Anglers and fishing guides want to see fish and lake bed before they cast, and to drop bait on the spot.
We want to sell a floating fish-finder drone boat with a winched camera probe and a towed bait float.

1. Volume is 5,000 sets a year. Factory cost aim is 190 euros a set, battery included.
2. The boat drives ahead, turns on the spot and holds its place broadside to a 5 m/s breeze. It heels less than 10° in that breeze and stays upright unpowered.
3. The camera works at 28 m (2.8 bar), with 0.1 kg of weed and drag on it. It comes up from there in under 2 minutes and hangs at any depth with the winch unpowered.
4. The camera looks at least 60° below level while it hangs, and level once on the bottom. It needs its own light.
5. The float carries 0.3 kg of bait and drops it on command.
6. One charge lasts 4 hours at an average of 11 W. The supply is 11.1 V nominal, to suit our chargers. The battery is changed at the water without tools.
7. Control and live picture reach a phone by Wi-Fi at 25 m. Recordings go to a microSD card that is changed without tools.
8. Protection is IP67, from -10 to 45 °C, in fresh and salt water. No lead.
9. The lifting point takes a 60 N jerk. Any drive unit takes a 50 N upward knock.
10. Boat, camera and float together weigh under 3 kg. With its aerials off, the boat fits a case of 350 x 210 x 270 mm inside.
11. We assemble in-house. Regional suppliers offer machining, casting, printing, sheet metal, plastic and rubber moulding, metal powder parts, wire forming, extrusion, welding, thermoforming and electronics assembly.

---

**What depth, hours and breeze ask**

- Winch: probe and weight are about 0.25 kg in air, plus 0.1 kg of weed. That is 3.4 N, or 0.14 N m at 41 mm on a full drum.
- Energy: 4 h x 11 W = 44 Wh. Three 4.8 Ah cells give 53 Wh. Two give 36 Wh, or 3.2 h, and the wrong voltage.
- Breeze: 15 Pa on about 0.022 m² of side is 0.3 N, with the float's drag to add.

| Choice | Taken | Rejected | Why |
|---|---|---|---|
| Propulsion | four fixed thrusters, 35° to the keel line | two at the stern | two parallel thrusters can't push sideways |
| Reel | drum in a flooded bay | dry drum, tether through a gland | the gland would wipe 28 m of wet tether each trip; the bay needs two shaft seals |
| Holding depth | worm gearmotor | spur gearbox and brake | the worm should hold unpowered, with one part fewer |
| Camera tilt | hanging weight | sealed tilt motor | a motor adds a seal at 2.8 bar, and cost |
| Guide gears | steel | acetal | a locked guide would strip acetal |

**Moving sideways without a rudder**

Each thruster gives 82% of its thrust ahead or 57% sideways, and turns the boat on a 111 mm lever. Its flooded motor, rated at 0.014 N m, drives a 46.6 mm propeller directly, so there is no shaft seal. I estimate 2.5 N of thrust each. Sideways that is at most 4 x 2.5 x 0.57 = 5.7 N, since two propellers then run backward, but still far above the breeze.

A 50 N upward knock at the shaft, 27.5 mm off the hull, pivots the duct's foot on its top edge, 7 mm above two screws. Each screw sees 50 x 27.5 / 7 / 2 = 98 N. At the ring's outer edge this nearly doubles.

**Wet reel, dry electronics**

The drum stands across the boat under a sealed housing. Its shaft leaves through a lip seal at each side, with a ball bearing outboard. One end is hollow and leads the tether's cores to a slip ring.

The gearmotor, rated at 0.33 N m through a 50:1 worm, gives the reel about 0.29 against the 0.14 needed, and 0.83 N m at stall. A 1:1 toothed belt lets it lie near the centre line. At stall the belt pulls 0.83 / 0.00955 = 87 N. That bends the 6 mm shaft end at its 5 mm clip groove to 87 x 6.35 / 12.3 = 45 MPa. With 830 / 24.5 = 34 MPa of shear from the torque that makes 74 MPa combined, against about 205 at yield for 316; a notch factor of 3 brings the bending to 135. The belt's pretension must not raise the shaft's load past 87 N.

**Laying 28.5 m of tether flat**

Two 20:45 gear stages turn an 11 mm lead diamond screw, so the guide moves 2.17 mm per drum turn for a 2 mm tether. That is 15 turns a layer. Ten layers between 40 and 80 mm, 188 mm a turn on average, hold 28.6 m. At 120 rpm the 152 turns take 1.3 minutes. At 9 V, with the battery nearly empty, 90 rpm makes that 1.7; a gearmotor of 100 rpm would need about 2.0, which is too long.

If weed locks the screw, rated torque puts 82 N on the last mesh: 82 / (3.5 x 0.8 x 0.32) = 92 MPa at the tooth root. Acetal yields near 65, so the gears are hardened stainless.

**A camera that tips itself**

The tether holds the probe's tail fin, and the weight hangs from a second pin 71 mm away. The weight pulls both pins into line, which leaves the lens 13° off plumb. Once the weight lands, the nearly weightless probe swings level. A thin steel strip trims it.

The lens window is 2 mm toughened glass over a 31.4 mm opening. At 0.28 MPa it sees 1.21 x 0.28 x (15.7 / 2)² = 21 MPa. Where it is round, the 4.2 mm body wall sees 0.28 x 21.6 / 4.2 = 1.4 MPa.

**Floating upright round a heavy reel**

Reel and battery set the hull's size. The battery stands aft, so the gearmotor goes to the bow. The belly under the dry room floods, which keeps buoyancy high. Two stainless bars, about 170 g together, lie low in the flooded reel bay and keel. Without lead they take more room, and there it is free.

**Dropping bait under water**

A servo latch holds the flap's free end. Bait and spring press on it with about 1.8 N, and friction at 11 mm asks about 6 N mm against 60 rated. Water carries most of the flap's own weight, so a torsion spring throws it open.

**What each family is made of**

At 5,000 a year moulds pay back, and the cost aim puts bosses, seats and snaps into the mouldings.

| Pieces | Material | Process and what it asks |
|---|---|---|
| Dome, hull, keel cover, reel housing, drum, slip ring housing, battery, weight jacket, float | ASA, for sun and knocks | injection moulded; 2.2 mm shell walls, draft, rounded corners |
| Ducts, cable clamps, hinge block | PA6-GF30 | injection moulded; stiff round propeller and pins |
| Propellers, probe body, frame, bezel, bow lens | PC | injection moulded |
| Guide plates, carriage, latch, tow parts, cable exit | acetal | injection moulded; runs wet |
| Three gears | stainless 420 | metal injection moulded, hardened; thin webs, gates off running faces |
| Reel shaft, rod, stud | stainless 316 | turned; bearing seats ground |
| Trim weights, weight core | stainless 316 | sawn bar |
| Trim strip, striker plate | stainless 316 | laser cut; the strip is rolled |
| Motor plate | aluminium 5052 | 2 mm sheet, laser cut and joggled |
| Flap spring | stainless 301 | bent wire |
| Rim and bay seals | silicone | pressed; 1.8 mm cord in 1.4 mm grooves |
| Light seal | foam | die cut |

Bought: thruster motors, gearmotor, belt, pulleys, diamond screw and pawl, slip ring, servo, camera, cells, bearings, connectors, glass and O-rings. Four circuit boards are made to our layout.

**Leads, assembly and service**

Each thruster's lead is potted in a spigot with an O-ring, and the hull's hole passes its plug, so a thruster changes as a unit. The starboard bow lead runs round the gearmotor, away from the belt. A looped lead between power board and main board lets the dome be lifted 80 mm.

1. Build line guide and drum, set them in the reel housing and slide the shaft through.
2. Add seals, bearings and drive. Wind the tether, pot the shaft and fit the slip ring.
3. Fit thrusters, reel and power board to the hull.
4. Connect the dome and close 16 rim screws.
5. Fit keel cover, battery and card cover, test for leaks, then add float and probe.

The battery snaps in from below, and one thumb screw opens the card cover. A new tether needs a new shaft, because its end is potted there. That is a workshop job.

**Check against the brief**

| Need | Verdict |
|---|---|
| Cost | not costed, parts and moulds are to be priced before release; passive tilt, a worm instead of a brake, moulded-in features and sawn weights serve it |
| Drive, turn, hold | to be tested; thrust is an estimate |
| Heel under 10°, upright unpowered | to be tested; estimate 7°, with only about 10 mm of metacentric height; at 7 mm it reaches 10°, so this is to be worked out from weighed parts, and the keel's bar enlarged if it falls short |
| 28 m | tether length met by 0.5 m, if it hangs straight; an average lean of 11° uses that up, so drift is to be worked out and the tether lengthened to suit, for which the drum's 86 mm flanges leave room for an eleventh layer; pressure to be proof tested |
| Up in 2 min | to be tested; 152 / 120 = 1.3 min at 12 V, and 152 / 90 = 1.7 min at 9 V, with the battery nearly empty |
| Holds unpowered | to be tested on the worm; if it creeps, a brake must be added |
| View 60° down, then level | 77° from the pins, perhaps 70° in water; both attitudes to be tested |
| Own light | met, lamp beside the lens |
| 0.3 kg bait | latch torque met tenfold; floating with it and drop to be tested |
| 4 h at 11 W, 11.1 V | met on rated capacity, 4.8 h; 4 h need 83% of it, to be tested at -10 °C, with 21700 cells of higher capacity if they give less; at full thrust under 1 h |
| Battery and card without tools | met, by finger catch and thumb screw |
| Wi-Fi at 25 m | to be tested |
| IP67, temperature, salt | to be tested; guide gears, diamond screw, pawl and thruster bearings are 420, which pits in salt water, and need a more resistant grade if rinsing doesn't save them |
| No lead | met in every metal that the parts list names as a material: the ballast is stainless, and so are the bought nuts, thread insert, antenna bases and servo shaft, where C360 brass would bring about 3% lead; for other metal in bought parts, such as contacts, the slip ring's brass, the gearmotor's worm wheel and the antennas' screw couplings, we still need their makers' declaration |
| 60 N jerk | lug sees 60 / 25.9 = 2.3 MPa; roof and rim screws to be tested |
| 50 N knock | to be tested; screw pull-out governs |
| Under 3 kg | met; 2.35 kg budget, while summed estimates come nearer 2.6 |
| Case | met; 303 x 182 x 237 mm over buckle, ducts and shackle, in 350 x 210 x 270 |

One weak spot remains in the line guide. If weed jams the carriage itself, its acetal arm yields at about 21 N on the guide rod, well before the gearmotor stalls: rated torque alone puts 290 x 5.06 / 22 = 67 N there. A stronger arm would only load the pawl harder. But a new arm also costs a new shaft and tether, because the potted shaft must come out first. So this stays open: the screw gear needs a slip clutch that lets go below 21 x 22 = 462 N mm, which isn't in the model yet.

design.py (build123d, millimetres) builds the pieces and their assembly, and ends with product, the parts list, where each made piece names the folder of its shop programs. Its other words: bodies: what moves as one, the first standing still; joins: how the copies of a body hold; joints: a tree, each at 0 in the pose drawn; after: joints that move first; holds_by: the pair that keeps a setting, or hand, or load; lifted: off the floor for this move; stops: copies that meet at the end of a range; couples: gears, screws, belts and cables; followers: pushed along until they touch; springs: their two ends; cables: drawn only; order: each copy with the way it comes from, and how far; show: about six seconds of the product at work; comes_out: pulls right out; slack: loose by nature, but captive; pushed: stays until it is moved on; limbs: a latch, tab or flap that bends as part of its piece; yearly: how many are made in a year; spec: the ratings, loads, sizes and flows of such a product; drives: what moves each axis; tools: tool points with their payload. Part 1 of 5:

FILE: design.py
"""Floating fish-finder drone with a winched camera probe, and the bait float that it tows."""

import math
from functools import cache

from build123d import *


# ---- Mouldings in general
WALL = 2.2
CORNER_R = WALL / 2  # in the corners between walls
DRAFT, LEAST_DRAFT = 1.0, 0.6
SHUT_OFF = 4  # the lean of faces on which a mould's halves close
PILOT = {1.4: 1.15, 1.7: 1.35, 2.2: 1.8, 2.9: 2.3}  # cored holes for thread-forming screws
CLEAR = {1.4: 1.6, 1.7: 2.0, 2: 2.4, 2.2: 2.6, 2.9: 3.4, 3: 3.4}
BOARD_T = 1.6

# ---- Shells. The origin lies amidships on the seam, x runs aft. Rows are (z, bow x, stern x, half width).
RIM_A, RIM_B = 139, 86
TOP, KEEL = 103, -112
BAND_H, BAND_SLOPE = 7, 8
JOINT_Z, LIP = 1.5, 1.2  # the dome's lip laps over the hull's rebate
SEAL_INSET, SEAL_CORD, GROOVE_W, GROOVE_H, PIP_L = 6.4, 1.8, 2.3, 1.4, 2.7
SCREW_INSET, POCKET_W, POCKET_RIB = 3.3, 4.2, 1.6
RIM_STATIONS = (0, 0.275, 0.555, 0.775, 1)  # screws along a quarter of the rim; the second is moved 4 mm, so that a driver passes the thruster
RIM_POCKETS = (4, 4, 3, 3)
RIM_SEAT_Z, RIM_BOSS_D, RIM_BOSS_Z = -2.5, 6.2, -12
DOME_ROWS = [(-2, -132.9, 132.9, 79.9), (7, -132.6, 132.7, 79.6), (16, -131.6, 131.8, 78.8), (34, -125, 127, 75.8), (50, -113.5, 119.5, 71), (63, -100, 110, 65),
             (75, -85.5, 99, 57), (85, -72, 87, 48.5), (93, -62, 74, 39), (98.5, -55, 62, 30.5), (102, -49, 50, 22)]
DOME_SCOOP = [(25, 110), (31, 99), (38, 87), (47, 74), (61, 59), (79, 47), (100, 36.5), (117, 29), (140, 20)]
HULL_ROWS = [(-111, -78, 44, 35), (-101, -86, 71, 46.5), (-90, -94, 87, 55.5), (-77, -103, 101, 63.5), (-62, -112, 113, 70),
             (-46, -120.5, 122.5, 74.7), (-30, -127.5, 129, 77.7), (-14, -131.6, 132, 79.2), (3, -132.9, 132.9, 79.9)]
HULL_SCOOP = [(-8, -116), (2, -98), (13, -81), (31, -64), (58, -52), (92, -45.5), (140, -40)]
SUMP_ROWS = [(-62, -94, 100, 57.5), (-46, -98, 110.5, 62.5), (-30, -100, 116, 65.5)]  # all under it floods through the vents, and steadies the boat as ballast would
COVER_ROWS = [(KEEL, -72, 24, 28), (-107.5, -77.5, 51, 36), (-101, -83, 68, 43.5), (-90, -91, 84, 52.5), (-77, -100, 98, 60.5),
              (-62, -109, 110, 67), (-46, -117.5, 119.5, 71.7), (-34, -123, 124.5, 73.8)]
HULL_FLOOR, SUMP_FLOOR, HULL_SPRUE = KEEL + WALL, SUMP_ROWS[0][0] + 0.5, (-62, 0)

# ---- Fittings on the dome
DECK_R, DECK_FLARE, CREASE_R, BLEND_R = 24, 30, 2, 1.2
CARD_X, CARD_D, CARD_BORE, CARD_FLOOR, CARD_T, THUMB_X = -32, 40, 37, 90.6, 2, -54
CARD_GLAND, CARD_LEAD_IN, LEAD_IN_ANGLE = (1.2, 2.2), 1.2, 18  # the O-ring's room, across and along, and the cones that lead it in (ISO 3601-2)
THUMB_SEAT_W, THUMB_PAD_R = 7.4, 3.5  # the seat of the card cover's tab
CARD_SLOT, RESET_AT, CARD_DIMPLE = (-38, -6), (-29, -6), (-35, 2.5)
LUG_X, LUG_Z, LUG_R, LUG_W = 24, 107.5, 4.5, 9.2
BUTTON_X, TOWER_R, TOWER_Z = 44, 16, 99
ANTENNA_X, ANTENNA_Y, ANTENNA_TIP, PEDESTAL_Z, COLLAR_D, COLLAR_H = 99, 29, 226, 59.5, 21, 5
PEDESTAL = [(48, 18), (119, 18), (115, 30.5), (101, 41), (80, 48.5), (62, 52), (48, 52)]
GRILLE_X, GRILLE_SHORT, GRILLE_PITCH, GRILLE_RIBS = (64, 101), 3, 4.6, 6
PORT_X, PORT_Z, PORT_PEG, PEG_H, PORT_CAP = 115, 23, (127.5, 0), 3.5, (124, 8.8)
LIGHT_AT, LIGHT_TILT, LIGHT_L, LIGHT_W = (-106, 0, 53.5), 46, 36, 26
BUCKLE_X, BUCKLE_Z, BUCKLE_R, BUCKLE_LUG_W, BUCKLE_W, BUCKLE_L, BUCKLE_BAR = 143.5, 3.7, 3.1, 13, 24, 18, 3.8
BREATHER_AT, BREATHER_Z = (43, 32), 61  # a hole high on the after deck lets the air out of the reel bay
HOSE_BEND, HOSE_RUN, HOSE_CORNERS = 15.5, (35.5, 43.5), [(80, 7.5, 37), (80, 44, 40)]
MAIN_Z, MAIN_SCREWS = 77, [(-14, 23), (-14, -23), (25, 19), (25, -19), (-54, 0)]

# ---- Thrusters. Their own z runs along the shaft toward the propeller, x toward the hull.
THRUSTER_X, THRUSTER_Y, THRUSTER_Z, THRUSTER_ANGLE = 104, 63, -39, 35
CORNERS = [(-1, -1), (-1, 1), (1, -1), (1, 1)]  # port bow, starboard bow, port stern, starboard stern
DUCT_D, DUCT_L, DUCT_WALL, HUB_D = 52, 25, 1.9, 24
MOTOR_SEAT, TAIL_TIP, SPINNER_TIP = -6, -22, 29
FOOT_X, FOOT_T, FOOT_L, FOOT_TOP, FOOT_BOTTOM = 27.5, 2.5, 70, 22, -7
FOOT_SCREWS, LEAD_Z = [(15, 27), (15, -27)], -9.3
FOOT_RIB_W, FOOT_RIB_L, FOOT_HOLE = 5.2, 10, 7.6  # the ribs keep the blind holes of these screws shut against the water
GLAND_D, GLAND_L, GLAND_CUP, GLAND_HOLE, GLAND_SEAT, GLAND_LEAD_IN, GLAND_DEEP, LEAD_D = 9.4, 3.6, (5.4, 6), 9.5, 11.8, 12.6, 2.1, 2.6  # the hole passes the lead's plug
GLAND_BOSS = 16.8  # round the stern seats, under which the hull's bottom rises
MOTOR_PCD, LEAD_OUT, BELL_D, BELL_END, SHAFT_END, PROP_FLAT = 14, 8, 20, 8.5, 22, 1.5
PROP_D, PROP_PITCH, BLADE_SWEEP, BLADE_Z = 46.6, 40, 72, 3.5

# ---- Reel bay, battery and cable exit
REEL_X, REEL_Y, REEL_Z = -22, -4, -16
BAY_Z, BAY_L, BAY_W, BAY_R = -55, 95, 62, 8  # the coaming's top and its middle line
BAY_SCREWS = [(x, side * 35) for x in (-34, 34) for side in (1, -1)] + [(-51.5, -14), (51.5, -20)]
BAY_MOUTHS, BAY_HOLE = [(65, 44, 5, (-9.5, 0)), (20, 56.6, 5, (13.5, REEL_Y))], 7.4
BATTERY_X, BATTERY_D, WELL_D, WELL_TOP, BATTERY_JOINT = 63, 53.2, 53, -4, -63
BATTERY_WAY = BATTERY_D + 1.7
BATTERY_PLUG, CELL_D, CELL_L, CELL_Z, CELL_PITCH = (7, 16), 21.2, 70, -83, 22.3
HOLDER_D, HOLDER_FLAT, HOLDER_T, HOLDER_H, HOLDER_GATE, CELL_LEAD_R = 47.4, 20.7, 1.2, 6, 7.5, 19
NECK_D, NECK_PLAY, NECK_TOP, NECK_BORE = 27, 0.15, 3, 21.2  # the pack is sealed at a narrow neck, which takes half the pull that its body would
RIDGE_W, RIDGE_H, SEAM_GAP = 0.5, 0.4, 0.2  # energy director of the pack's ultrasonic welds, and the gap that their outer seams keep when it has melted
CAP_LEDGE, CROWN_LEDGE = BATTERY_JOINT + 1.7, -3.8  # the weld faces
NECK_CORD, NECK_ROOT, NECK_GROOVE, CROWN_T = 1.8, 24.2, (-2.4, 0), 2
CATCH_W, CATCH_BACK, CATCH_STOP, CATCH_ROOT, BARB_Z, BARB_R, FINGER_W = 16, 24.5, 22.9, -78, -107.9, 28.5, 10  # root and barbs
CATCH_BEND, FINGER_R, GRIP_X, GRIP_W, GRIP_REACH, GRIP_T = 3.5, 6.5, -2, 11, 30, 3
KEY_R, KEY_W, KEY_L, WELL_VENT, PACK_VENT = 24.8, 5, 16, (BATTERY_X + 10, 0), (-7.4, 0)
CELL_PAD, PAD_ROOM, CASE_TOP = 3, 2.1, WELL_TOP - 0.8
EXIT_X, EXIT_L, EXIT_W, EXIT_TOP, EXIT_T, EXIT_EAR_Z, SLOT_X, SLOT_L, SLOT_W = -7, 50, 34, -98, 2.4, -105, 1, 26, 3
TETHER_D, FREE_L, LIP_R, LIP_RISE, EXIT_SLIT, EXIT_GRILLE = 2, 8, 5, 3, 1.5, (10, 13.5)
GRID_HOLES, GRID_PITCH, TAB_W = 11, 3.6, 11
THROAT_Z = EXIT_TOP - EXIT_T + LIP_R
KEEL_SCREWS = [(-58, 10), (-58, -10)]
TRIM_X, TRIM_SIZE, TRIM_SCREW, TRIM_TAP = -53, (20, 37, 15), (-50, 0), 7
AFTER_TRIM_AT, AFTER_TRIM_BAR, AFTER_TRIM_L, AFTER_TRIM_PITCH = (27, 0, -97.5), 15, 48, 36
AFTER_TRIM_HOLES = [(0, side * AFTER_TRIM_PITCH / 2) for side in (1, -1)]
AFTER_TRIM_SCREWS = [(AFTER_TRIM_AT[0], AFTER_TRIM_AT[1] + y) for x, y in AFTER_TRIM_HOLES]
SKIRT_SCREWS, SKIRT_SEAT, SKIRT_HOLE = [(60.5, 35), (60.5, -35)], -70, 8.2  # in the roofs of the finger notches beside the battery
NOTCH_LAND, RIM_LAND, RIM_LAND_END, CUP_FOOT = 2, 0.8, -4, -104
VENTS, VENT_L, VENT_W = [(22, 47), (33, 47.5), (44, 48), (55, 48), (66, 48)], 12, 4.5

# ---- Reel. Its origin lies on the drum's axis, in the middle of the housing.
HOOD_R, HOOD_HALF, FLANGE_Z, FLANGE_T = 43.9, 28.1, BAY_Z - REEL_Z, 3.4
SEAL_AT, BEARING_AT, BOSS_END = 30, 34.5, 39.5
SHAFT_D, SHAFT_FLAT, DRIVE_D, DRIVE_FLAT, SHAFT_BORE, SHAFT_FROM, SHAFT_STEP, SHAFT_TO = 8, 3, 6, 2.5, 4.5, -44, 25.1, 58
SHAFT_CONE, SHAFT_SLOT, TETHER_BEND, SEAT_FIT = 1.8, 3, 6.5, 0.004  # the bearings' seats are ground to the middle of k5
SHAFT_HOLE = (SHAFT_D + 0.05, SHAFT_FLAT + 0.02)
END_PLAY = 0.4
CUP_D, CUP_WALL, CUP_FLAT, CUP_FROM, CUP_TO, DOG_W, DOG_H = 24.4, 1.2, 3.5, -41, -49.5, 3, 1.6  # the cup on the shaft's hollow end, in which the tether is plugged to the slip ring
INLINE_PLUG, INLINE_AT = (7.5, 7, 3), (-6.1, 0)
SLIP_D, SLIP_L, SLIP_STUB, SLIP_FROM = 12.5, 14, 4.46, -52.4
BELL_ROOM, BELL_ROOF = CUP_D / 2 + 0.8, CUP_WALL + 1.2 - CUP_TO - BOSS_END  # inside the slip ring's holder
BELL_FLANGE = BELL_ROOM + 2.5
SPIGOT_AT, SPIGOT_Z, HOOD_VENT, HOOD_VENT_Z = (41, 11.5), 35, (36, -12), 36.5
DRUM_AT, DRUM_CORE, DRUM_D, DRUM_W, DRUM_HALF, DRUM_R, WOUND_D, TETHER_L = 4, 40, 86, 36, 21, 1, 80, 28500
POST_D, POST_AT, PINION_PEGS, PEG_D = 12, (11.3, 7.2), [(0, 5.7), (0, -5.7)], 1.6
GUARD_R, GUARD_T, GUARD_END, GUARD_TOP, GUARD_WINDOW = 43.7, 2, -16.6, -12, (13, 36.4, 1.5, (28, DRUM_AT))
MODULE, PINION, WHEEL, BACKLASH = 0.8, 20, 45, 0.16
ROOT_R, GEAR_RIM, GEAR_WEB = 0.25, 14.8, 1.4
PINION_GATE, GATE_SINK, SCREW_GEAR_GATE, SCREW_GEAR_L = (4.5, 0), 0.6, (5.3, 0), 7.7
GEAR_SPAN, GEAR_ANGLE, GUIDE_SPAN = MODULE * (PINION + WHEEL) / 2, 15, 22
CHEEK_AT, CHEEK_T, CHEEK_W, CHEEK_TOP, CHEEK_LEAD_IN = 25.3, 2.5, 24, 10, 0.5
ROD_D, SPIGOT_D, STUD_L, STUD_HEAD, STUD_END, EDGE = 4, 3.08, 6.9, 8, 7.8, 0.3
CLUSTER_BORE, TRUNNION_PLAY, TRUNNION_ROOT = 7, 0.2, 0.5  # the cluster gear runs on a trunnion of the cheek, which the stud stiffens and caps
SCREW_SHOULDER, SCREW_END = CHEEK_AT - 0.3, CHEEK_AT + CHEEK_T - 0.2
SCREW_D, SCREW_LEAD, TRAVERSE, SCREW_GROOVE, SCREW_ROOT, TURN_ROUND = 8, 11, 33, 1.3, 4.8, 60
SCREW_FROM, SCREW_SEAT_D, SCREW_FLAT, JOURNAL_D, SCREW_CLOCK = -17.3, 6, 2.3, 4, 104
CARRIAGE_W, EYE_X, EYE_D, EYE_HALF, PAWL_D, PAWL_BORE, PAWL_TIP, PAWL_L = 10, 11.5, 3, 3.6, 4.8, 5, 2.55, 7
BLADE_T, BLADE_H, BLADE_NOSE, BLADE_TAPER, BLADE_ANGLE = 0.8, 1.7, 0.2, 1, 29
PLUG_D, PLUG_L, PLUG_TAP = 6, 8, 10
PAWL_SEAT = PAWL_TIP + PAWL_L + PLUG_L + 0.15
BELT_SPAN, BELT_ANGLE, BELT_Y, BELT_SET = 75, 150, 46.25, 2
PULLEY_TEETH, PULLEY_D, PULLEY_FLANGE, PULLEY_HUB, PULLEY_FROM, PULLEY_TO, SET_SCREW_Z = 20, 18.3, 22, 15, -11.75, 4.25, -8
PLATE_T, PLATE_R, MOTOR_FACE, JOG_X, JOG_Z = 2, 2, 31, -42, (-12, 37)
PLATE_SCREWS, HOLDER_SCREWS = [(-24, 30), (-24, -6), (19, -11)], [(-19.5, 0), (19.5, 0)]
POWER_Z, POWER_SIZE, POWER_SCREWS = 50, (80, 66), [(x, y) for x in (-26, 26) for y in (-12, 12)]

# ---- Camera probe. Its own z is the line of sight, from the body's front face; the lamp lies toward x.
PROBE_R, PROBE_BAND_R, PROBE_BORE_R, PROBE_L, PROBE_DOME = 21.6, 22.8, 17.4, 66, 14
LAMP_X, LAMP_R, LAMP_L = 35, 13.6, 24
FRAME_T, BEZEL_T, WINDOW_D, LAMP_WINDOW_D, GLASS_T, GLASS_LAP = 3.7, 1.6, 35, 16, 2, 0.8
WINDOW_CORD, WINDOW_GLAND, GLASS_EDGE = 1.2, (0.95, 1.6), 0.3
FRAME_SPIGOT, FRAME_PLAY, FRAME_STEP, FRAME_END = (17.2, 8.8), 0.2, -1, -4.7  # radii at the lens and at the lamp
PROBE_CORD, PROBE_GLAND, GLAND_FLOOR, PROBE_LEAD_IN = 1.8, 1.4, -3.4, 0.4
BARREL_D, BARREL_TOP, MASK_T, FOAM_BORE, FOAM_D, FOAM_T, FOAM_ROOM = 15, -0.3, 1.2, 13.5, 19, 2.5, 2  # the light seal round the lens
GLASS_Z, BEZEL_TOP = FRAME_T - GLASS_T, FRAME_T + BEZEL_T
WINDOWS = [(0, WINDOW_D), (LAMP_X, LAMP_WINDOW_D)]
PROBE_SOCKET_X, SENSOR_X = 5.3, -5.5
STRIP_T, STRIP_R, STRIP_Z, STRIP_ANGLE = 1.5, 16.88, (-24.2, -42.2), 160
HANG_PIN, WEIGHT_PIN, FIN_W, FIN_GAP, PIN_D = (-14, -74), (-30, -5.2), 11, 4.2, 4
CLAMP_D, CLAMP_W, CLAMP_L, CLAMP_MOUTH, CLAMP_T, NOSE_D = 11, 12, 13, 23.5, 3.6, 6
CLAMP_GROOVE, CLAMP_TURN, CLAMP_SEAT = 0.88, 19.8, 4.2
TETHER_MOUTH = 36  # the tether's clamp has a longer nose than the others, so that it stops in the exit while plug and loop still hang clear of the keel
ANCHOR_D, ANCHOR_NECK, ANCHOR_Z = 3.8, 3, (20.5, 33)
M8_PLUG_L = 20.5
WEIGHT_D, WEIGHT_L, WEIGHT_EAR, WEIGHT_EYE = 24, 58, 12.3, 10
SINKER_D, SINKER_Z = 20, (-47.4, -1.4)

# ---- Bait float. The origin lies in the middle of its seam.
FLOAT_A, FLOAT_B, FLOAT_TOP, FLOAT_RAKE, CREST_R, FLOAT_BOTTOM = 107, 83, 50, 5, 2.5, -54
FLOAT_TOP_ROWS = [(-2, -107.1, 107.1, 83.1), (2.5, -106.9, 106.9, 82.9), (7.5, -106.5, 106.5, 82.5), (12, -105.5, 105.2, 81.2), (16.5, -103, 101.5, 77.3), (21, -99, 94.5, 69),
                  (27, -92.5, 85.5, 59.5), (34, -83.5, 77.5, 52), (42, -72.5, 71.5, 47.7), (50, -62, 68, 45.7), (57, -55, 66, 45)]
FUNNEL_ROWS = [(-3, -36, 36, 35.5), (8, -36.6, 37, 36), (20, -39, 40, 36.8), (32, -45, 46, 38), (45, -55, 54, 39.6), (59, -67, 64, 41.5)]
FLOAT_BOTTOM_ROWS = [(FLOAT_BOTTOM, -81, 72, 54), (-46, -86.5, 79, 60.5), (-33, -92, 87, 67), (-17, -96.5, 94.5, 72.3), (2, -100, 100, 76)]
FLOAT_FINS, FLOAT_SCREW_FINS = 60, (5, 15, 25, 35, 45, 55)
SEAM_INSET, SEAM_GROOVE, SEAM_TONGUE, THROAT_GROOVE = 8.8, (2, 1.4), (1.1, 1), (1, 0.8)  # the sealant's groove and its tongue inboard of the screws, and its groove round the throat
FLOAT_VENT, FLOAT_VENT_Z = (-78, 18), 27
RECESS_X, RECESS_A, RECESS_B, RECESS_Z, THROAT_R = -4.5, 70, 47.5, -42, 35.7
FLOAT_PORT_X, FLOAT_PORT_Z = -85, 26
HOOK_X, HOOK_Z, HOOK_L, HOOK_T, HOOK_MOUTH, HOOK_THROAT, CLEVIS_T, HOOK_PIN_HOLE = -111, -12, 37, 3.8, 37, 3.45, 3, 2.92
FLAP_A, FLAP_B, FLAP_X, FLAP_Z, FLAP_OPEN, KNUCKLE_W, LATCH_X = 47, 41, -53, RECESS_Z - 5, 80, 22, 54
STRIKER, STRIKER_T, STRIKER_SCREWS = [(37, -12.5), (43, -12.5), (45.5, -4), (45.5, 4), (43, 12.5), (37, 12.5)], 1, [(40, 9.5), (40, -9.5)]
SPRING_WIRE, SPRING_R, SPRING_PITCH, SPRING_TURNS, SPRING_LEGS, SPRING_RAMP, SPRING_WOUND, SPRING_ROOM = 0.6, 2.1, 0.7, 9, (4.6, 7), 30, 110, 11


# ======== Sketches and features that many pieces share

def slope(degrees):
    return math.tan(math.radians(degrees))


def polar(r, degrees):
    return r * math.cos(math.radians(degrees)), r * math.sin(math.radians(degrees))


def ring_of(r, count, start=0):
    return [polar(r, start + 360 * k / count) for k in range(count)]


def outline(points, r=0, on=Plane.XY):
    """A polygon with its corners rounded to r, facing along the plane's normal."""
    turn = sum(a[0] * b[1] - b[0] * a[1] for a, b in zip(points, [*points[1:], points[0]]))
    face = Face(Wire.make_polygon(points if turn > 0 else points[::-1]))
    return on * (face.fillet_2d(r, face.vertices()) if r else face)


def panel(length, width, r=0, at=(0, 0), on=Plane.XY):
    return outline([(at[0] + i * length / 2, at[1] + j * width / 2) for i, j in ((-1, -1), (1, -1), (1, 1), (-1, 1))], r, on)


def disc(d, at=(0, 0), on=Plane.XY):
    return on * Face(Wire.make_circle(d / 2, Plane((*at, 0))))


def oval(a, b, z=0, x=0):
    return Face(Wire([Edge.make_ellipse(a, b, Plane((x, 0, z)), start, start + 90) for start in (-45, 45, 135, 225)]))


def link(circles, on=Plane.XY):
    """The belt line round circles (x, y, r) that are listed anticlockwise."""
    spans = []
    for (x0, y0, r0), (x1, y1, r1) in zip(circles, [*circles[1:], circles[0]]):
        way = math.degrees(math.atan2(y1 - y0, x1 - x0) - math.acos((r0 - r1) / math.hypot(x1 - x0, y1 - y0)))
        spans.append((way, Vector(x0, y0) + Vector(polar(r0, way)), Vector(x1, y1) + Vector(polar(r1, way))))
    edges = []
    for (x, y, r), before, after in zip(circles, [spans[-1], *spans], spans):
        middle = Vector(x, y) + Vector(polar(r, before[0] + (after[0] - before[0]) % 360 / 2))
        edges += [Edge.make_three_point_arc(before[2], middle, after[1]), Edge.make_line(after[1], after[2])]
    return on * Face(Wire(edges))


def keyed(d, flat, on=Plane.XY):
    """A round with one flat, that far from its axis toward x."""
    half = math.sqrt(d * d / 4 - flat * flat)
    return on * Face(Wire([Edge.make_three_point_arc((flat, half), (-d / 2, 0), (flat, -half)), Edge.make_line((flat, -half), (flat, half))]))


def profile(*points):
    """A half section (radius, z) to revolve about z; a third number rounds that corner."""
    face = outline([point[:2] for point in points])
    for *corner, r in (point for point in points if len(point) > 2):
        face = face.fillet_2d(r, face.vertices().sort_by_distance(corner)[:1])
    return Plane.XZ * face


def curved_profile(curve, *points):
    """A half section whose first stretch is a smooth curve."""
    corners = [curve[-1], *points, curve[0]]
    return Plane.XZ * Face(Wire([Edge.make_spline([Vector(p) for p in curve]), *(Edge.make_line(a, b) for a, b in zip(corners, corners[1:]))]))


def level(z):
    return Plane.XY.offset(z)


def beam(y):
    """The plane across y whose sketch coordinates are x and z; its normal points to -y."""
    return Plane.XZ.offset(-y)


def pegs(d, z0, z1, spots=((0, 0),), draft=DRAFT, on=Plane.XY):
    """Round bosses or core pins, d across at z0 and narrowing toward z1."""
    tip, high = d - 2 * abs(z1 - z0) * slope(draft), abs(z1 - z0)
    planes = [Plane((x, y, z0), x_dir=(1, 0, 0), z_dir=(0, 0, z1 - z0)) for x, y in spots]
    return [on * (Solid.make_cone(d / 2, tip / 2, high, p) if draft else Solid.make_cylinder(d / 2, high, p)) for p in planes]


def boss(d, z0, z1, spots=((0, 0),), draft=DRAFT, on=Plane.XY):
    add(pegs(d, z0, z1, spots, draft, on))


def bore(d, z0, z1, spots=((0, 0),), draft=0, on=Plane.XY):
    add(pegs(d, z0, z1, spots, draft, on), mode=Mode.SUBTRACT)


def rod(d, z0, z1, spots=((0, 0),), on=Plane.XY):
    boss(d, z0, z1, spots, 0, on)


def creases(solid, way=1):
    """A solid's sharp edges: those that stand out, or with way -1 those that lie in a corner."""
    sides = {}
    for face in solid.faces():
        for edge in face.edges().filter_by(lambda edge: edge.length > 0.01):
            sides.setdefault(edge, []).append((face.normal_at(edge @ 0.5), edge % 0.5))
    return ShapeList(edge for edge, ((first, along), *rest) in sides.items() if any(way * first.cross(second).dot(along) > 0.25 for second, _ in rest))


def eased(solid, where=lambda at: True, way=1, r=CORNER_R):
    """A solid with those of its creases rounded whose middles lie where this test holds."""
    return solid.fillet(r, [edge for edge in creases(solid, way) if where(edge @ 0.5)])


def spigot(spot, tip, root):
    """An upright hose tail with a barb, for a tube of 3 mm bore."""
    way = math.copysign(1, root - tip)
    return Pos(*spot) * Solid.revolve(profile((0, tip), (1.5, tip), (1.85, tip + 2.2 * way), (1.68, tip + 2.7 * way), (1.9, root), (0, root)), 360, Axis.Z)


ALONG_Y = Plane((0, 0, 0), x_dir=(1, 0, 0), z_dir=(0, 1, 0))  # its sketch coordinates are x and -z
ALONG_X = Plane.YZ
UP, DOWN, TO_PORT, TO_STARBOARD, AFT, FORWARD = (0, 0, 1), (0, 0, -1), (0, -1, 0), (0, 1, 0), (1, 0, 0), (-1, 0, 0)


def egg(rows, inset=0.0):
    """The smooth body through elliptic rows, or the one that lies a wall of that thickness inside it."""
    sections = []
    for k, (z, *sizes) in enumerate(rows):
        low, high = rows[max(k - 1, 0)], rows[min(k + 1, len(rows) - 1)]
        shifts = [inset * min(math.hypot(1, (high[i] - low[i]) / (high[0] - low[0])), 4) for i in (1, 2, 3)]
        bow, stern, half = sizes[0] + shifts[0], sizes[1] - shifts[1], sizes[2] - shifts[2]
        sections.append(oval((stern - bow) / 2, half, z, (bow + stern) / 2).outer_wire())
    return Solid.make_loft(sections)


def shifted(curve, by):
    """The points of a curve, moved to its right."""
    moved = []
    for k, p in enumerate(curve):
        way = (Vector(curve[min(k + 1, len(curve) - 1)]) - Vector(curve[max(k - 1, 0)])).normalized()
        moved.append((p[0] + by * way.Y, p[1] - by * way.X))
    return moved


def oval_frustum(a, b, z0, z1, shrink):
    return Solid.make_loft([oval(a, b, z0).outer_wire(), oval(a - shrink, b - shrink, z1).outer_wire()], ruled=True)


def round_oval(a, b, share):
    """The place that lies that share of the way round an ellipse from +x, with its x pointing outward."""
    quarter, rest = divmod(round(4 * share, 6) % 4, 1)
    edge, at = Edge.make_ellipse(a, b, start_angle=0, end_angle=90), 1 - rest if quarter % 2 else rest
    point, way = edge.position_at(at), edge.tangent_at(at)
    x, y = ((1, 1), (-1, 1), (-1, -1), (1, -1))[int(quarter)]
    return Plane((x * point.X, y * point.Y, 0), x_dir=(x * way.Y, -y * way.X, 0), z_dir=(0, 0, 1))


# ======== Dome, hull and keel cover

def rim_place(quarters):
    return round_oval(RIM_A - SCREW_INSET, RIM_B - SCREW_INSET, quarters / 4)


def all_quarters(share):
    return sorted({round(q % 4, 6) for q in (share, 2 - share, 2 + share, -share)})


RIM_SCREWS = [tuple(rim_place(q).origin)[:2] for share in RIM_STATIONS for q in all_quarters(share)]
ANTENNAS = [(ANTENNA_X, -ANTENNA_Y), (ANTENNA_X, ANTENNA_Y)]
LIGHT = Plane(LIGHT_AT, x_dir=(math.cos(math.radians(LIGHT_TILT)), 0, math.sin(math.radians(LIGHT_TILT))),
              z_dir=(-math.sin(math.radians(LIGHT_TILT)), 0, math.cos(math.radians(LIGHT_TILT))))


def rim_pockets(floor, way):
    """The pockets that core out the rim band between its screws."""
    quarter = Edge.make_ellipse(RIM_A - SCREW_INSET, RIM_B - SCREW_INSET).length / 4
    land, pockets = 2.3 / quarter, []
    for start, end, count in zip(RIM_STATIONS, RIM_STATIONS[1:], RIM_POCKETS):
        pitch = (end - start - 2 * land) / count
        pocket = Solid.extrude_taper(panel(POCKET_W, pitch * quarter - POCKET_RIB), (0, 0, 12), DRAFT)
        pocket = Plane((-0.1, 0, floor + way * 12), x_dir=(1, 0, 0), z_dir=(0, 0, -way)) * pocket
        pockets += [rim_place(q) * pocket for k in range(count) for q in all_quarters(start + land + (k + 0.5) * pitch)]
    return pockets


def rim_rings(way):
    return [oval(RIM_A - less, RIM_B - less, way * z) for less, z in ((0, 0), (0.15, BAND_H), (BAND_SLOPE, BAND_H + BAND_SLOPE))]


def pry_notches(z0, z1):
    return [rim_place(q) * Solid.make_box(2, 5, z1 - z0, Plane((SCREW_INSET - 0.5, -2.5, z0))) for share in (0.15, 0.62) for q in all_quarters(share)]


def light_outline(grow, on):
    r = LIGHT_W / 2 + grow
    return link([(-LIGHT_L / 2 + LIGHT_W / 2, 0, r), (LIGHT_L / 2 - 3, 3 - LIGHT_W / 2, 3 + grow), (LIGHT_L / 2 - 3, LIGHT_W / 2 - 3, 3 + grow)], on)


def blended(solid, r):
    """A solid with the edge round its top rounded."""
    return solid.fillet(r, solid.faces().sort_by(Axis.Z)[-1].edges())


@cache
def dome_body(inset):
    """The dome's outer form, or with an inset the room under it."""
    crease_r, blend_r = (CORNER_R, CORNER_R) if inset else (CREASE_R, BLEND_R)
    with BuildPart() as body:
        add(egg(DOME_ROWS, inset))
        split(bisect_by=level(TOP - 1.5 - inset), keep=Keep.BOTTOM)
        deck_r = DECK_R - inset * (1 / math.cos(math.radians(DECK_FLARE)) - slope(DECK_FLARE))
        add(blended(Solid.make_loft([link([(CARD_X, 0, r), (34, 0, r)], level(z)).outer_wire() for r, z in ((deck_r + (13 - inset) * slope(DECK_FLARE), TOP - 13), (deck_r, TOP - inset))], True),
                    crease_r))
        scoop = shifted(DOME_SCOOP, inset)
        extrude(curved_profile(scoop, (150, scoop[-1][1]), (150, 120), (scoop[0][0], 120)), 100, both=True, mode=Mode.SUBTRACT)
        fillet([edge for edge in body.faces().filter_by(GeomType.EXTRUSION).edges() if abs(edge.center().Y) > 1], crease_r)  # the crease round the after deck
        add(blended(pegs(2 * (TOWER_R - inset), TOWER_Z - inset, 50, [(BUTTON_X, 0)], -DRAFT)[0], blend_r))
        for side in (1, -1):
            top = outline([(x, side * y) for x, y in PEDESTAL], 4.5).outer_wire()
            rings = [level(z) * Face(top.offset_2d(-inset + grow - 0.1)) for z, grow in ((PEDESTAL_Z - inset, 0), (22, 0.7))]
            add(blended(Solid.make_loft([ring.outer_wire() for ring in rings], True), blend_r))
        extrude(link([(PORT_X - 1, 0, 10 + inset), (140, -14, 6 + inset), (140, 14, 6 + inset)], level(PORT_Z - inset)), 20, taper=-3, mode=Mode.SUBTRACT)
        # the card well, with its corners rounded
        well = eased(pegs(CARD_BORE - 2 + 2.6 * inset, CARD_FLOOR - inset, TOP + 1, [(CARD_X, 0)], -DRAFT - 2 * inset)[0], lambda at: at.Z < CARD_FLOOR + 1, r=CORNER_R + inset)
        add(eased(well + pegs(2 * DECK_R, TOP - inset, TOP + 2, [(CARD_X, 0)]), way=-1) if inset else well, mode=Mode.SUBTRACT)
        loft([Pos(0, 0, z) * light_outline(1.3 * inset + grow, LIGHT) for z, grow in ((-inset / LIGHT.z_dir.Z, 0), (14, 0.6))], ruled=True, mode=Mode.SUBTRACT)
    return body.part


def card_gland():
    """The bore for the card cover's O-ring, under a lead-in whose edges are rounded."""
    r, floor, mouth = CARD_BORE / 2, -CARD_LEAD_IN - CARD_GLAND[1], CARD_BORE / 2 + CARD_LEAD_IN * slope(LEAD_IN_ANGLE)
    with BuildPart() as gland:
        revolve(profile((0, floor), (r, floor), (r, -CARD_LEAD_IN, 0.5), (mouth, 0, 0.2), (mouth + 1, 0), (mouth + 1, 1), (0, 1)), Axis.Z)
    return gland.part


def make_dome():
    with BuildPart() as room:
        add(eased(dome_body(WALL), lambda at: at.X > PORT_X - 20 and at.Z > BAND_H))
        # bosses for the main board, the thumb screw's insert and the bow lamp, and the breather's hose tail
        add(pegs(4.6, MAIN_Z + BOARD_T, TOP, MAIN_SCREWS, -LEAST_DRAFT) + pegs(6.4, TOP - 8, TOP, [(THUMB_X, 0)], -DRAFT)
            + pegs(8.6, LIGHT_AT[2] - 10, LIGHT_AT[2] + 5, [LIGHT_AT[:2]], -DRAFT) + [spigot(BREATHER_AT, BREATHER_Z, BREATHER_Z + 18)], mode=Mode.SUBTRACT)
        # a full wall under and beside the seat of the card cover's tab
        pad = link([(THUMB_X, side * (THUMB_SEAT_W / 2 + WALL - THUMB_PAD_R), THUMB_PAD_R) for side in (1, -1)], level(TOP - CARD_T - WALL))
        extrude(pad, CARD_T + WALL, taper=-DRAFT, mode=Mode.SUBTRACT)
    with BuildPart() as fittings:
        # grille on the after deck
        curve = [p for p in DOME_SCOOP if 45 < p[0] < 120]
        band = curved_profile(shifted(curve, -2), *shifted(curve, 1.6)[::-1])
        for k in range(GRILLE_RIBS):
            rib = band & panel(GRILLE_X[1] - GRILLE_X[0] - 2 * GRILLE_SHORT * (0 < k < GRILLE_RIBS - 1), 200, at=(sum(GRILLE_X) / 2, 0), on=Plane.XZ)
            extrude(Pos(0, (k - (GRILLE_RIBS - 1) / 2) * GRILLE_PITCH) * rib, 0.9, both=True)
        boss(2.4, PORT_Z - 1, PORT_Z + PEG_H, [PORT_PEG])  # holds the strap of the socket's cap
        boss(COLLAR_D, PEDESTAL_Z - 1.5, PEDESTAL_Z + COLLAR_H - 1, ANTENNAS)
        boss(COLLAR_D - 0.2, PEDESTAL_Z + COLLAR_H - 1, PEDESTAL_Z + COLLAR_H, ANTENNAS, 45)
        # lifting lug and the tow buckle's lug
        for side in (1, -1):
            extrude(link([(LUG_X, LUG_Z, LUG_R), (LUG_X - 7, TOP - 0.9, 0.6), (LUG_X + 4, TOP - 0.9, 0.6)], beam(side * (LUG_W / 2 - 1.2))), 1.2, both=True)
        extrude(link([(BUCKLE_X, BUCKLE_Z, BUCKLE_R), (RIM_A - 0.5, BUCKLE_Z + BUCKLE_R - 0.6, 0.6), (RIM_A - 0.5, BUCKLE_Z - BUCKLE_R + 0.6, 0.6)], beam(0)), BUCKLE_LUG_W / 2, both=True)
        bore(3.6, -LUG_W, LUG_W, [(LUG_X, -LUG_Z)], on=ALONG_Y)
        bore(3.1, -BUCKLE_W, BUCKLE_W, [(BUCKLE_X, -BUCKLE_Z)], on=ALONG_Y)
    with BuildPart() as openings:
        # antenna bases (SMA), power button (16 mm) with a ring round it, accessory socket (M8)
        boss(15, PEDESTAL_Z, PEDESTAL_Z + COLLAR_H + 1, ANTENNAS, -DRAFT)
        rod(6.6, PEDESTAL_Z - 3, PEDESTAL_Z, ANTENNAS)
        rod(16.2, TOWER_Z - 3, TOWER_Z + 1, [(BUTTON_X, 0)])
        revolve(Pos(BUTTON_X, 0, TOWER_Z) * profile((11, -0.4), (12, -0.4), (12.2, 0.4), (10.8, 0.4)), Axis((BUTTON_X, 0, 0), (0, 0, 1)))
        rod(8.2, PORT_Z - 3, PORT_Z + 1, [(PORT_X, 0)])
        # card well: seats of cover and O-ring, card slot and the hole of the band button
        add(Pos(CARD_X, 0, TOP - CARD_T) * card_gland())
        rod(CARD_D + 0.4, TOP - CARD_T, TOP + 1, [(CARD_X, 0)])
        extrude(panel(14, THUMB_SEAT_W, at=(THUMB_X - 1, 0), on=level(TOP - CARD_T)), 3)
        rod(3, TOP - 7, TOP, [(THUMB_X, 0)])
        extrude(panel(3.6, 15, 0.5, CARD_SLOT, level(CARD_FLOOR - 3)), 4)
        rod(4.4, CARD_FLOOR - 3, CARD_FLOOR + 1, [RESET_AT])
        rod(1.4, CARD_FLOOR - 0.5, CARD_FLOOR, [CARD_DIMPLE])
        rod(5.1, LIGHT_AT[2] - 11, LIGHT_AT[2] + 5, [LIGHT_AT[:2]])
        rod(PILOT[2.2], MAIN_Z, MAIN_Z + 10, MAIN_SCREWS)
        boss(1.7, BREATHER_Z, BREATHER_Z + 21, [BREATHER_AT], -LEAST_DRAFT)
    with BuildPart() as dome:
        loft(rim_rings(1), ruled=True)
        add(dome_body(0).split(level(BAND_H)))
        extrude(oval(RIM_A - LIP, RIM_B - LIP), JOINT_Z, mode=Mode.SUBTRACT)
        add(room.part, mode=Mode.SUBTRACT)
        add(fittings.part)
        add([*openings.solids(), *rim_pockets(JOINT_Z + 2.5, 1), *pry_notches(-1, 1.2), *pegs(PILOT[2.2], 0, 15, RIM_SCREWS, 0)], mode=Mode.SUBTRACT)
    return dome.part


def thruster_place(fore, side):
    """A thruster's frame, leaning by the draft of its seat."""
    along, out = Vector(polar(1, THRUSTER_ANGLE)), Vector(polar(1, 90 - THRUSTER_ANGLE))
    return Plane((fore * THRUSTER_X, side * THRUSTER_Y, THRUSTER_Z), x_dir=(-fore * out.X, -side * out.Y, slope(0.7)), z_dir=(-fore * along.X, side * along.Y, 0))


def seat_plane(fore, side, depth=0):
    """The flat that a thruster's foot lies on: x along the shaft or against it, y up, z out of the hull."""
    place = thruster_place(fore, side)
    return Plane(place.origin + place.x_dir * (FOOT_X + depth), x_dir=place.z_dir * fore * side, z_dir=-place.x_dir)


def scallops(inset):
    half, top = FOOT_L / 2 + 1.5 + inset, FOOT_TOP + 4 + inset
    scallop = Solid.extrude(outline([(-half, top), (-half - 2.5, -70), (half + 2.5, -70), (half, top)], 8 + inset), (0, 0, 45))
    scallop = eased(scallop, lambda at: at.Z < 1, r=CORNER_R + inset)
    return [seat_plane(*corner, inset) * scallop for corner in CORNERS]


def under_hull(inset):
    """What lies below the hull's flat floor and its after scoop: the keel cover's room."""
    scoop = shifted(HULL_SCOOP, -inset)
    with BuildPart() as room:
        extrude(curved_profile(scoop, (150, scoop[-1][1]), (150, -125), (scoop[0][0], -125)), 100, both=True)
        extrude(panel(300, 200, on=level(HULL_FLOOR + inset)), -20)
    return room.part


def sump(inset):
    return egg(SUMP_ROWS, inset).split(level(SUMP_FLOOR + inset))


def battery_well(inset):
    return blended(pegs(WELL_D + 2 * inset, WELL_TOP + inset, KEEL, [(BATTERY_X, 0)], -0.5)[0], CORNER_R + inset)


@cache
def hull_body(inset):
    """The watertight hull's outer form, or with an inset a form within its wall."""
    with BuildPart() as body:
        add(egg(HULL_ROWS, inset))
        add(under_hull(inset), mode=Mode.SUBTRACT)
        add(sump(inset))
        add([*scallops(inset), battery_well(inset)], mode=Mode.SUBTRACT)
    return body.part


def bay_outline(grow, z):
    return panel(BAY_L + 2 * grow, BAY_W + 2 * grow, BAY_R + grow, (REEL_X, REEL_Y), level(z))


BAY_BOSSES = [(REEL_X + x, REEL_Y + y) for x, y in BAY_SCREWS]


SEAT_HOLES = [(seat_plane(fore, side), at, d, deep) for fore, side in CORNERS
              for at, d, deep in [*(((z, y), PILOT[2.2], FOOT_HOLE) for y, z in FOOT_SCREWS), *(((LEAD_Z * fore * side, 0), *size) for size in ((GLAND_HOLE, GLAND_L + 0.1), (GLAND_SEAT, GLAND_DEEP)))]]


def hull_room():
    """A coaming parts the flooded reel bay from the dry room. The corners between all walls are rounded."""
    shell, under, sunk = egg(HULL_ROWS, WALL), under_hull(WALL), lambda at: at.Z < BAY_Z - 1
    coaming, bay = (Solid.extrude_taper(bay_outline(side, BAY_Z), (0, 0, KEEL - BAY_Z), -0.55 * side) for side in (1, -1))
    with BuildPart() as room:
        add(eased(shell - under - coaming, sunk))
        add(scallops(WALL), mode=Mode.SUBTRACT)
        fillet([edge for edge in creases(room.part) if edge.center().Z < 0], CORNER_R)
        add(eased(sump(WALL), sunk).cut(*scallops(WALL)).split(ALONG_X.offset(REEL_X + BAY_L / 2 + 3)))
        add(eased(battery_well(WALL) + pegs(WELL_D + 2 * WALL + 3.6, SUMP_FLOOR + WALL, KEEL, [(BATTERY_X, 0)], -DRAFT), way=-1), mode=Mode.SUBTRACT)
        add(eased(eased(bay - under, sunk) & shell, sunk))
    return room.part


def moulded_hull():
    deep = BAY_Z - KEEL
    with BuildPart() as inside:
        # the coaming's screw bosses
        boss(5.6, BAY_Z, KEEL, BAY_BOSSES, -0.55)
        for (x, y), (u, v) in zip(BAY_BOSSES, BAY_SCREWS):
            web = panel(5, 3.4, at=(x, y - math.copysign(2.3, v)), on=level(BAY_Z)) if abs(v) > BAY_W / 2 else panel(3.4, 5, at=(x - math.copysign(2.3, u), y), on=level(BAY_Z))
            extrude(web, -deep, taper=-0.55)
        extrude(bay_outline(-1, BAY_Z), -deep, taper=0.55, mode=Mode.SUBTRACT)
        # round-nosed ribs that take the thrusters' screws, and pads round their leads
        for fore, side in CORNERS:
            seat, lead, nose = seat_plane(fore, side), LEAD_Z * fore * side, FOOT_RIB_W / 2
            for y, z in FOOT_SCREWS:
                top = Plane(seat.from_local_coords((z, y + 3)), x_dir=-seat.z_dir, z_dir=seat.y_dir)
                extrude(link([(0, 0, nose), (FOOT_RIB_L - nose, 0, nose)], top), -63, taper=-0.55)
            extrude(outline([(lead - 7.5, 8), (lead - 8.1, -45), (lead + 8.1, -45), (lead + 7.5, 8)], on=seat_plane(fore, side, 1)), 1 - GLAND_L)
    with BuildPart() as room:
        add(hull_room())
        add(inside.part, mode=Mode.SUBTRACT)
    with BuildPart() as openings:
        boss(4.5, RIM_SEAT_Z, -16, RIM_SCREWS, -LEAST_DRAFT)
        rod(CLEAR[2.2] - 0.1, RIM_SEAT_Z, JOINT_Z, RIM_SCREWS)
        rod(PILOT[2.9], BAY_Z, BAY_Z - BAY_HOLE, BAY_BOSSES)
        extrude([panel(*mouth, level(KEEL)) for mouth in BAY_MOUTHS], BAY_Z - KEEL)
        rod(CLEAR[3], KEEL, HULL_FLOOR + WALL, [*KEEL_SCREWS, TRIM_SCREW])
        boss(6.9, HULL_FLOOR, HULL_FLOOR + 1.9, [TRIM_SCREW], 45)
        add(blended(pegs(NECK_D, NECK_TOP, WELL_TOP, [(BATTERY_X, 0)], -0.5)[0], CORNER_R))
        boss(NECK_D + 1.8, WELL_TOP, WELL_TOP + 2, [(BATTERY_X, 0)], 30)  # leads the pack's O-ring in
        rod(3, NECK_TOP, NECK_TOP + WALL, [WELL_VENT])  # the air that the battery's neck drives out passes a membrane here
        rod(PILOT[2.9], SKIRT_SEAT, SKIRT_SEAT + SKIRT_HOLE, SKIRT_SCREWS)
        extrude(panel(*BATTERY_PLUG, 1, (BATTERY_X, 0), level(NECK_TOP)), WALL)
    groove = [oval(RIM_A - SEAL_INSET + way * GROOVE_W / 2, RIM_B - SEAL_INSET + way * GROOVE_W / 2, JOINT_Z) for way in (1, -1)]
    with BuildPart() as hull:
        loft(rim_rings(-1), ruled=True)
        boss(RIM_BOSS_D, 0.5 - BAND_H, RIM_BOSS_Z, RIM_SCREWS, LEAST_DRAFT)
        add(scallops(0), mode=Mode.SUBTRACT)
        extrude(oval(RIM_A - LIP - 0.2, RIM_B - LIP - 0.2), JOINT_Z)
        extrude(groove[0] - groove[1], -GROOVE_H, mode=Mode.SUBTRACT)
        add(battery_well(0), mode=Mode.SUBTRACT)
        add([hull_body(0).split(level(-BAND_H), Keep.BOTTOM), *pegs(6, SKIRT_SEAT, SKIRT_SEAT + 10, SKIRT_SCREWS, -DRAFT)])
        for side in (1, -1):  # a full wall under the O-ring of each stern lead
            rod(GLAND_BOSS, 0, -GLAND_L - WALL, [(LEAD_Z * side, 0)], seat_plane(1, side))
        extrude(panel(4, KEY_W, 0.6, (BATTERY_X - KEY_R - 2, 0), level(WELL_TOP - KEY_L)), KEY_L + 1, taper=-LEAST_DRAFT)  # clocks the battery before its contacts meet
        add(room.part, mode=Mode.SUBTRACT)
        neck = pegs(NECK_D + 2 * WALL, NECK_TOP + WALL, WELL_TOP + 1, [(BATTERY_X, 0)], -DRAFT)[0]
        add(eased(neck + pegs(NECK_D + 4 * WALL, WELL_TOP + WALL, WELL_TOP + 1, [(BATTERY_X, 0)]), way=-1))
        add([*openings.solids(), *rim_pockets(RIM_SEAT_Z, -1), *pry_notches(-1.2, 0)], mode=Mode.SUBTRACT)
    return hull.part

def make_hull():
    with BuildPart() as hull:
        add(moulded_hull())
        add([pegs(d, 0, -deep, [at], 0, on)[0] for on, at, d, deep in SEAT_HOLES], mode=Mode.SUBTRACT)  # drilled for the thrusters' screws and leads
        for d, z, draft in ((GLAND_LEAD_IN, 0, 45), (GLAND_SEAT, -GLAND_DEEP, 59)):  # the lead-in of each O-ring's seat, and the drill's cone at its foot
            add([pegs(d, z, z - 1, [at], draft, on)[0] for on, at, size, deep in SEAT_HOLES if size == GLAND_SEAT], mode=Mode.SUBTRACT)
    return hull.part


@cache
def cover_body(inset):
    return egg(COVER_ROWS, inset).split(level(KEEL + inset)) if inset else egg(COVER_ROWS)


EXIT_SCREWS = [(EXIT_X + way * (EXIT_L / 2 + 4), 0) for way in (-1, 1)]
STERN_SEATS = [seat_plane(1, side) for side in (1, -1)]


def duct_outlines(on):
    return [outline([(-half, low), (half, low), (half + 3, 30), (-half - 3, 30)], 4, on) for half, low in ((FOOT_L / 2 + 1.2, FOOT_BOTTOM - 1), (DUCT_L / 2 + 1.2, -27))]


def duct_notches():
    """Room in the keel cover's skirt for the feet and rings of the stern ducts."""
    return [Solid.extrude(face, on.z_dir * 30) for on in STERN_SEATS for face in duct_outlines(on)]


def notch_lands():
    """Where a duct's notch would thin the skirt to nothing, it goes right through the wall and leaves a land."""
    raised = Pos(0, 0, NOTCH_LAND) * cover_body(0)
    return [Solid.extrude(Pos(on.z_dir * 12) * face, on.z_dir * -18) for on in STERN_SEATS for notch in duct_outlines(on) for face in (raised & notch).faces()]


def finger_notches(wall=0.0):
    """Finger and thumb reach behind the battery's lips from both sides; with a wall, the cups round them."""
    sides = [link([(x, y, FINGER_R + 0.8 * wall), (BATTERY_X - 1.5, 0.62 * y, 11 + 0.8 * wall)], level(SKIRT_SEAT - 2 + wall)) for x, y in SKIRT_SCREWS]
    return [Solid.extrude_taper(side, (0, 0, -38), -DRAFT) for side in sides]


def rim_land():
    """Under the hull's flat floor the cover's rim ends in a land, where it would thin to nothing."""
    on = level(HULL_FLOOR - RIM_LAND)
    rim = cover_body(0).split(on, Keep.BOTTOM).faces().sort_by(Axis.Z)[-1]
    return Solid.extrude(panel(RIM_A, 2 * RIM_B, at=(RIM_LAND_END - RIM_A / 2, 0), on=on), (0, 0, WALL)) - Solid.extrude(rim, (0, 0, WALL))


def finger_cups(wall):
    """Their open sides lean away from the battery."""
    flare = pegs(BATTERY_WAY, CUP_FOOT, SKIRT_SEAT + 1, [(BATTERY_X, 0)], -SHUT_OFF)
    return [cup - flare for cup in finger_notches(wall)]


def make_keel_cover():
    with BuildPart() as cover:
        add(cover_body(0))
        add(under_hull(0), mode=Mode.INTERSECT)
        add(cover_body(WALL).cut(*finger_cups(2)), mode=Mode.SUBTRACT)
        boss(4.6, EXIT_EAR_Z, HULL_FLOOR - 1, EXIT_SCREWS, -DRAFT)
        bore(PILOT[2.2], EXIT_EAR_Z, EXIT_EAR_Z - 5.5, EXIT_SCREWS)
        add([post & cover_body(1) for post in pegs(5.8, AFTER_TRIM_AT[2], KEEL, AFTER_TRIM_SCREWS, -DRAFT)])  # they carry the after trim weight
        bore(PILOT[2.9] + 0.1, AFTER_TRIM_AT[2], AFTER_TRIM_AT[2] - 7.8, AFTER_TRIM_SCREWS, 0.7)
        extrude(panel(5, CATCH_W, at=(BATTERY_X - BARB_R + 0.5, 0), on=level(BARB_Z)), -1.4, taper=-DRAFT)  # a level seat for the battery's barbs
        add(finger_notches(), mode=Mode.SUBTRACT)
        extrude(panel(14, FINGER_W, 3, (BATTERY_X - BATTERY_D / 2 - 3.8, 0), level(HULL_FLOOR + 4)), -8, mode=Mode.SUBTRACT)  # leads a third finger to the catch
        bore(CLEAR[2.9], SKIRT_SEAT - 2, SKIRT_SEAT, SKIRT_SCREWS)
        half = (VENT_L - VENT_W) / 2
        extrude([link([(x, side * y - half, VENT_W / 2), (x, side * y + half, VENT_W / 2)], level(KEEL)) for x, y in VENTS for side in (1, -1)], 54, mode=Mode.SUBTRACT)
        add(duct_notches(), mode=Mode.SUBTRACT)
        add([*notch_lands(), rim_land()], mode=Mode.SUBTRACT)
        bore(BATTERY_WAY, KEEL, SKIRT_SEAT, [(BATTERY_X, 0)], LEAST_DRAFT)
        extrude(panel(EXIT_L, EXIT_W, 2, (EXIT_X, 0), level(KEEL)), 8, mode=Mode.SUBTRACT)
        extrude(panel(4, 18, at=(SLOT_X, -EXIT_W / 2 - 6), on=level(KEEL)), 8, mode=Mode.SUBTRACT)  # lets the tether out when the drone stands on land
        extrude(panel(14, 30, 1, (-46, 0), level(KEEL)), 0.3, mode=Mode.SUBTRACT)  # seat of the rating label
        extrude([panel(3, 13, 1, (EXIT_X - EXIT_L / 2 - 3, 0), level(KEEL)), panel(8, 20, 1, (EXIT_X + EXIT_L / 2 + 2.5, 0), level(KEEL))], 0.4, mode=Mode.SUBTRACT)  # recesses at the frame's ends
        bore(9, HULL_FLOOR + 1, HULL_FLOOR - 0.6, [HULL_SPRUE])  # clears the mark of the hull's sprue
        with Locations(*[Plane((x, y, KEEL), z_dir=(0, 0, -1)) for x, y in KEEL_SCREWS]):
            CounterSinkHole(CLEAR[3] / 2, 3.45, depth=4, counter_sink_angle=90)
    return cover.part


def make_trim_weight():
    """Low in the bow of the flooded bay, it keeps the boat upright when the probe's weight has landed. It is also the nut of the keel screws."""
    long, wide, high = TRIM_SIZE
    with BuildPart() as weight:
        extrude(panel(long, wide, at=(TRIM_X, 0)), high)
        bore(2.5, 0, TRIM_TAP + 2, [*KEEL_SCREWS, TRIM_SCREW])
        bore(3, 0, TRIM_TAP, [*KEEL_SCREWS, TRIM_SCREW])
    return weight.part


def make_after_trim_weight():
    """Aft in the keel cover, it levels the boat against the gearmotor and the bow weight."""
    with BuildPart() as weight:
        extrude(panel(AFTER_TRIM_BAR, AFTER_TRIM_L), AFTER_TRIM_BAR)
        bore(CLEAR[2.9], 0, AFTER_TRIM_BAR, AFTER_TRIM_HOLES)
    return weight.part


def bell(throat, radius, z, under, over, skirt=0):
    """The half section of a mouth that flares both ways from its throat at z, on a radius; a skirt carries its lower end straight on."""
    ends = [(throat / 2 + radius - math.sqrt(radius ** 2 - rise ** 2), z + rise) for rise in (-under, over)]
    foot = ends[0][1] - skirt
    corners = [ends[1], (0, ends[1][1]), (0, foot), *([(ends[0][0], foot)] if skirt else []), ends[0]]
    return Plane.XZ * Face(Wire([Edge.make_three_point_arc(ends[0], (throat / 2, z), ends[1]), *(Edge.make_line(a, b) for a, b in zip(corners, corners[1:]))]))


def exit_slot(section):
    """A half section, led round the slot of the exit frame."""
    half = (SLOT_L - SLOT_W) / 2
    with BuildPart() as slot:
        for way in (1, -1):
            side = Pos(SLOT_X + way * half, 0) * Rot(0, 0, -90 * way) * section
            revolve(side, Axis((SLOT_X + way * half, 0, 0), (0, 0, 1)), 180)
            extrude(side, 2 * half, dir=(-way, 0, 0))
    return slot.part


def exit_slit():
    """It is sprung open to lay the tether in."""
    return Solid.extrude_taper(panel(EXIT_SLIT, EXIT_W, at=(SLOT_X - SLOT_L / 2 + 4, -EXIT_W / 2), on=level(THROAT_Z + LIP_RISE)), (0, 0, -18), -LEAST_DRAFT)


@cache
def exit_tray():
    """A tray over the keel's opening. The tether runs over the bell of its slot, and the nose of the tether's clamp stops in it."""
    low, wide = HULL_FLOOR + 0.7, SLOT_W / 2 + 2.2
    tray = panel(EXIT_L - 2, EXIT_W, 1.5, (EXIT_X, 0), level(low))
    with BuildPart() as frame:
        extrude(panel(EXIT_L + 1.6, EXIT_W + 3.6, 3, (EXIT_X, 0), level(low)), EXIT_TOP - low, taper=3)
        extrude(link([(*spot, 3.4) for spot in EXIT_SCREWS], level(EXIT_EAR_Z)), 1.6)
        add(exit_slot(profile((0, EXIT_TOP), (wide + 1.6, EXIT_TOP), (wide + 0.2, EXIT_TOP + 1.6), (wide, THROAT_Z + LIP_RISE), (0, THROAT_Z + LIP_RISE))))
        add(blended(Solid.extrude_taper(tray, (0, 0, EXIT_TOP - EXIT_T - low), 3), 1), mode=Mode.SUBTRACT)
        add(exit_slot(bell(SLOT_W, LIP_R + 0.1, THROAT_Z, LIP_R, LIP_RISE, 2)) & Solid.extrude_taper(tray, (0, 0, 20), 3), mode=Mode.SUBTRACT)
        extrude([panel(GRID_PITCH - 1.2, 2, 0.4, (EXIT_X + (k - (GRID_HOLES - 1) / 2) * GRID_PITCH, y), level(EXIT_TOP)) for y in EXIT_GRILLE for k in range(GRID_HOLES)], -EXIT_T, mode=Mode.SUBTRACT)
        extrude(panel(1.6, TAB_W, at=(EXIT_X - EXIT_L / 2 + 1.6, 0), on=level(EXIT_TOP - EXIT_T)), low - EXIT_TOP + EXIT_T, taper=1.5)  # the tab on its fore wall
    return frame.part


def make_exit_frame():
    with BuildPart() as frame:
        add(exit_tray())
        add(exit_slit(), mode=Mode.SUBTRACT)
        bore(CLEAR[2.2] - 0.1, EXIT_EAR_Z, EXIT_EAR_Z + 2, EXIT_SCREWS)
    return frame.part


def cord_ring(path, cord, frenet=False):
    with BuildPart() as ring:
        sweep(disc(cord, on=Plane(path @ 0, z_dir=path % 0)), path, is_frenet=frenet)
    return ring.part


def make_rim_seal():
    return cord_ring(oval(RIM_A - SEAL_INSET, RIM_B - SEAL_INSET).outer_wire(), SEAL_CORD)


def make_bay_seal():
    """Its pips wedge it in the groove of the reel housing, which is lowered over it."""
    with BuildPart() as seal:
        add(cord_ring(panel(BAY_L, BAY_W, BAY_R).outer_wire(), SEAL_CORD))
        for side in (1, -1):
            rod(1.2, (side * BAY_W - PIP_L) / 2, (side * BAY_W + PIP_L) / 2, [(x, 0) for x in (-36, -12, 12, 36)], ALONG_Y)
            rod(1.2, (side * BAY_L - PIP_L) / 2, (side * BAY_L + PIP_L) / 2, [(y, 0) for y in (-18, 0, 18)], ALONG_X)
    return seal.part


def make_card_cover():
    step, seat, end = CARD_BORE / 2 - 0.15, CARD_BORE / 2 - CARD_GLAND[0], -2 * CARD_LEAD_IN - CARD_GLAND[1]
    with BuildPart() as cover:
        rod(CARD_D, 0, CARD_T)
        extrude(link([(THUMB_X - CARD_X + 0.6, 0, 3.5), (-15, 0, 3.5)]), CARD_T)
        # a step that pushes the O-ring past its lead-in, and the spigot with a lead-in of its own
        revolve(profile((seat - 1.1, 0), (step, 0), (step - 0.03, -CARD_LEAD_IN), (seat + 0.02, -CARD_LEAD_IN), (seat - 0.01, end + CARD_LEAD_IN),
                        (seat - CARD_LEAD_IN * slope(LEAD_IN_ANGLE), end), (seat - 1, end)), Axis.Z)
        bore(CLEAR[2] - 0.2, 0, CARD_T, [(THUMB_X - CARD_X, 0)])
    return cover.part


def make_bow_lens():
    with BuildPart() as lens:
        extrude(light_outline(-1.3, Plane.XY), 1.5, taper=2)
    return lens.part
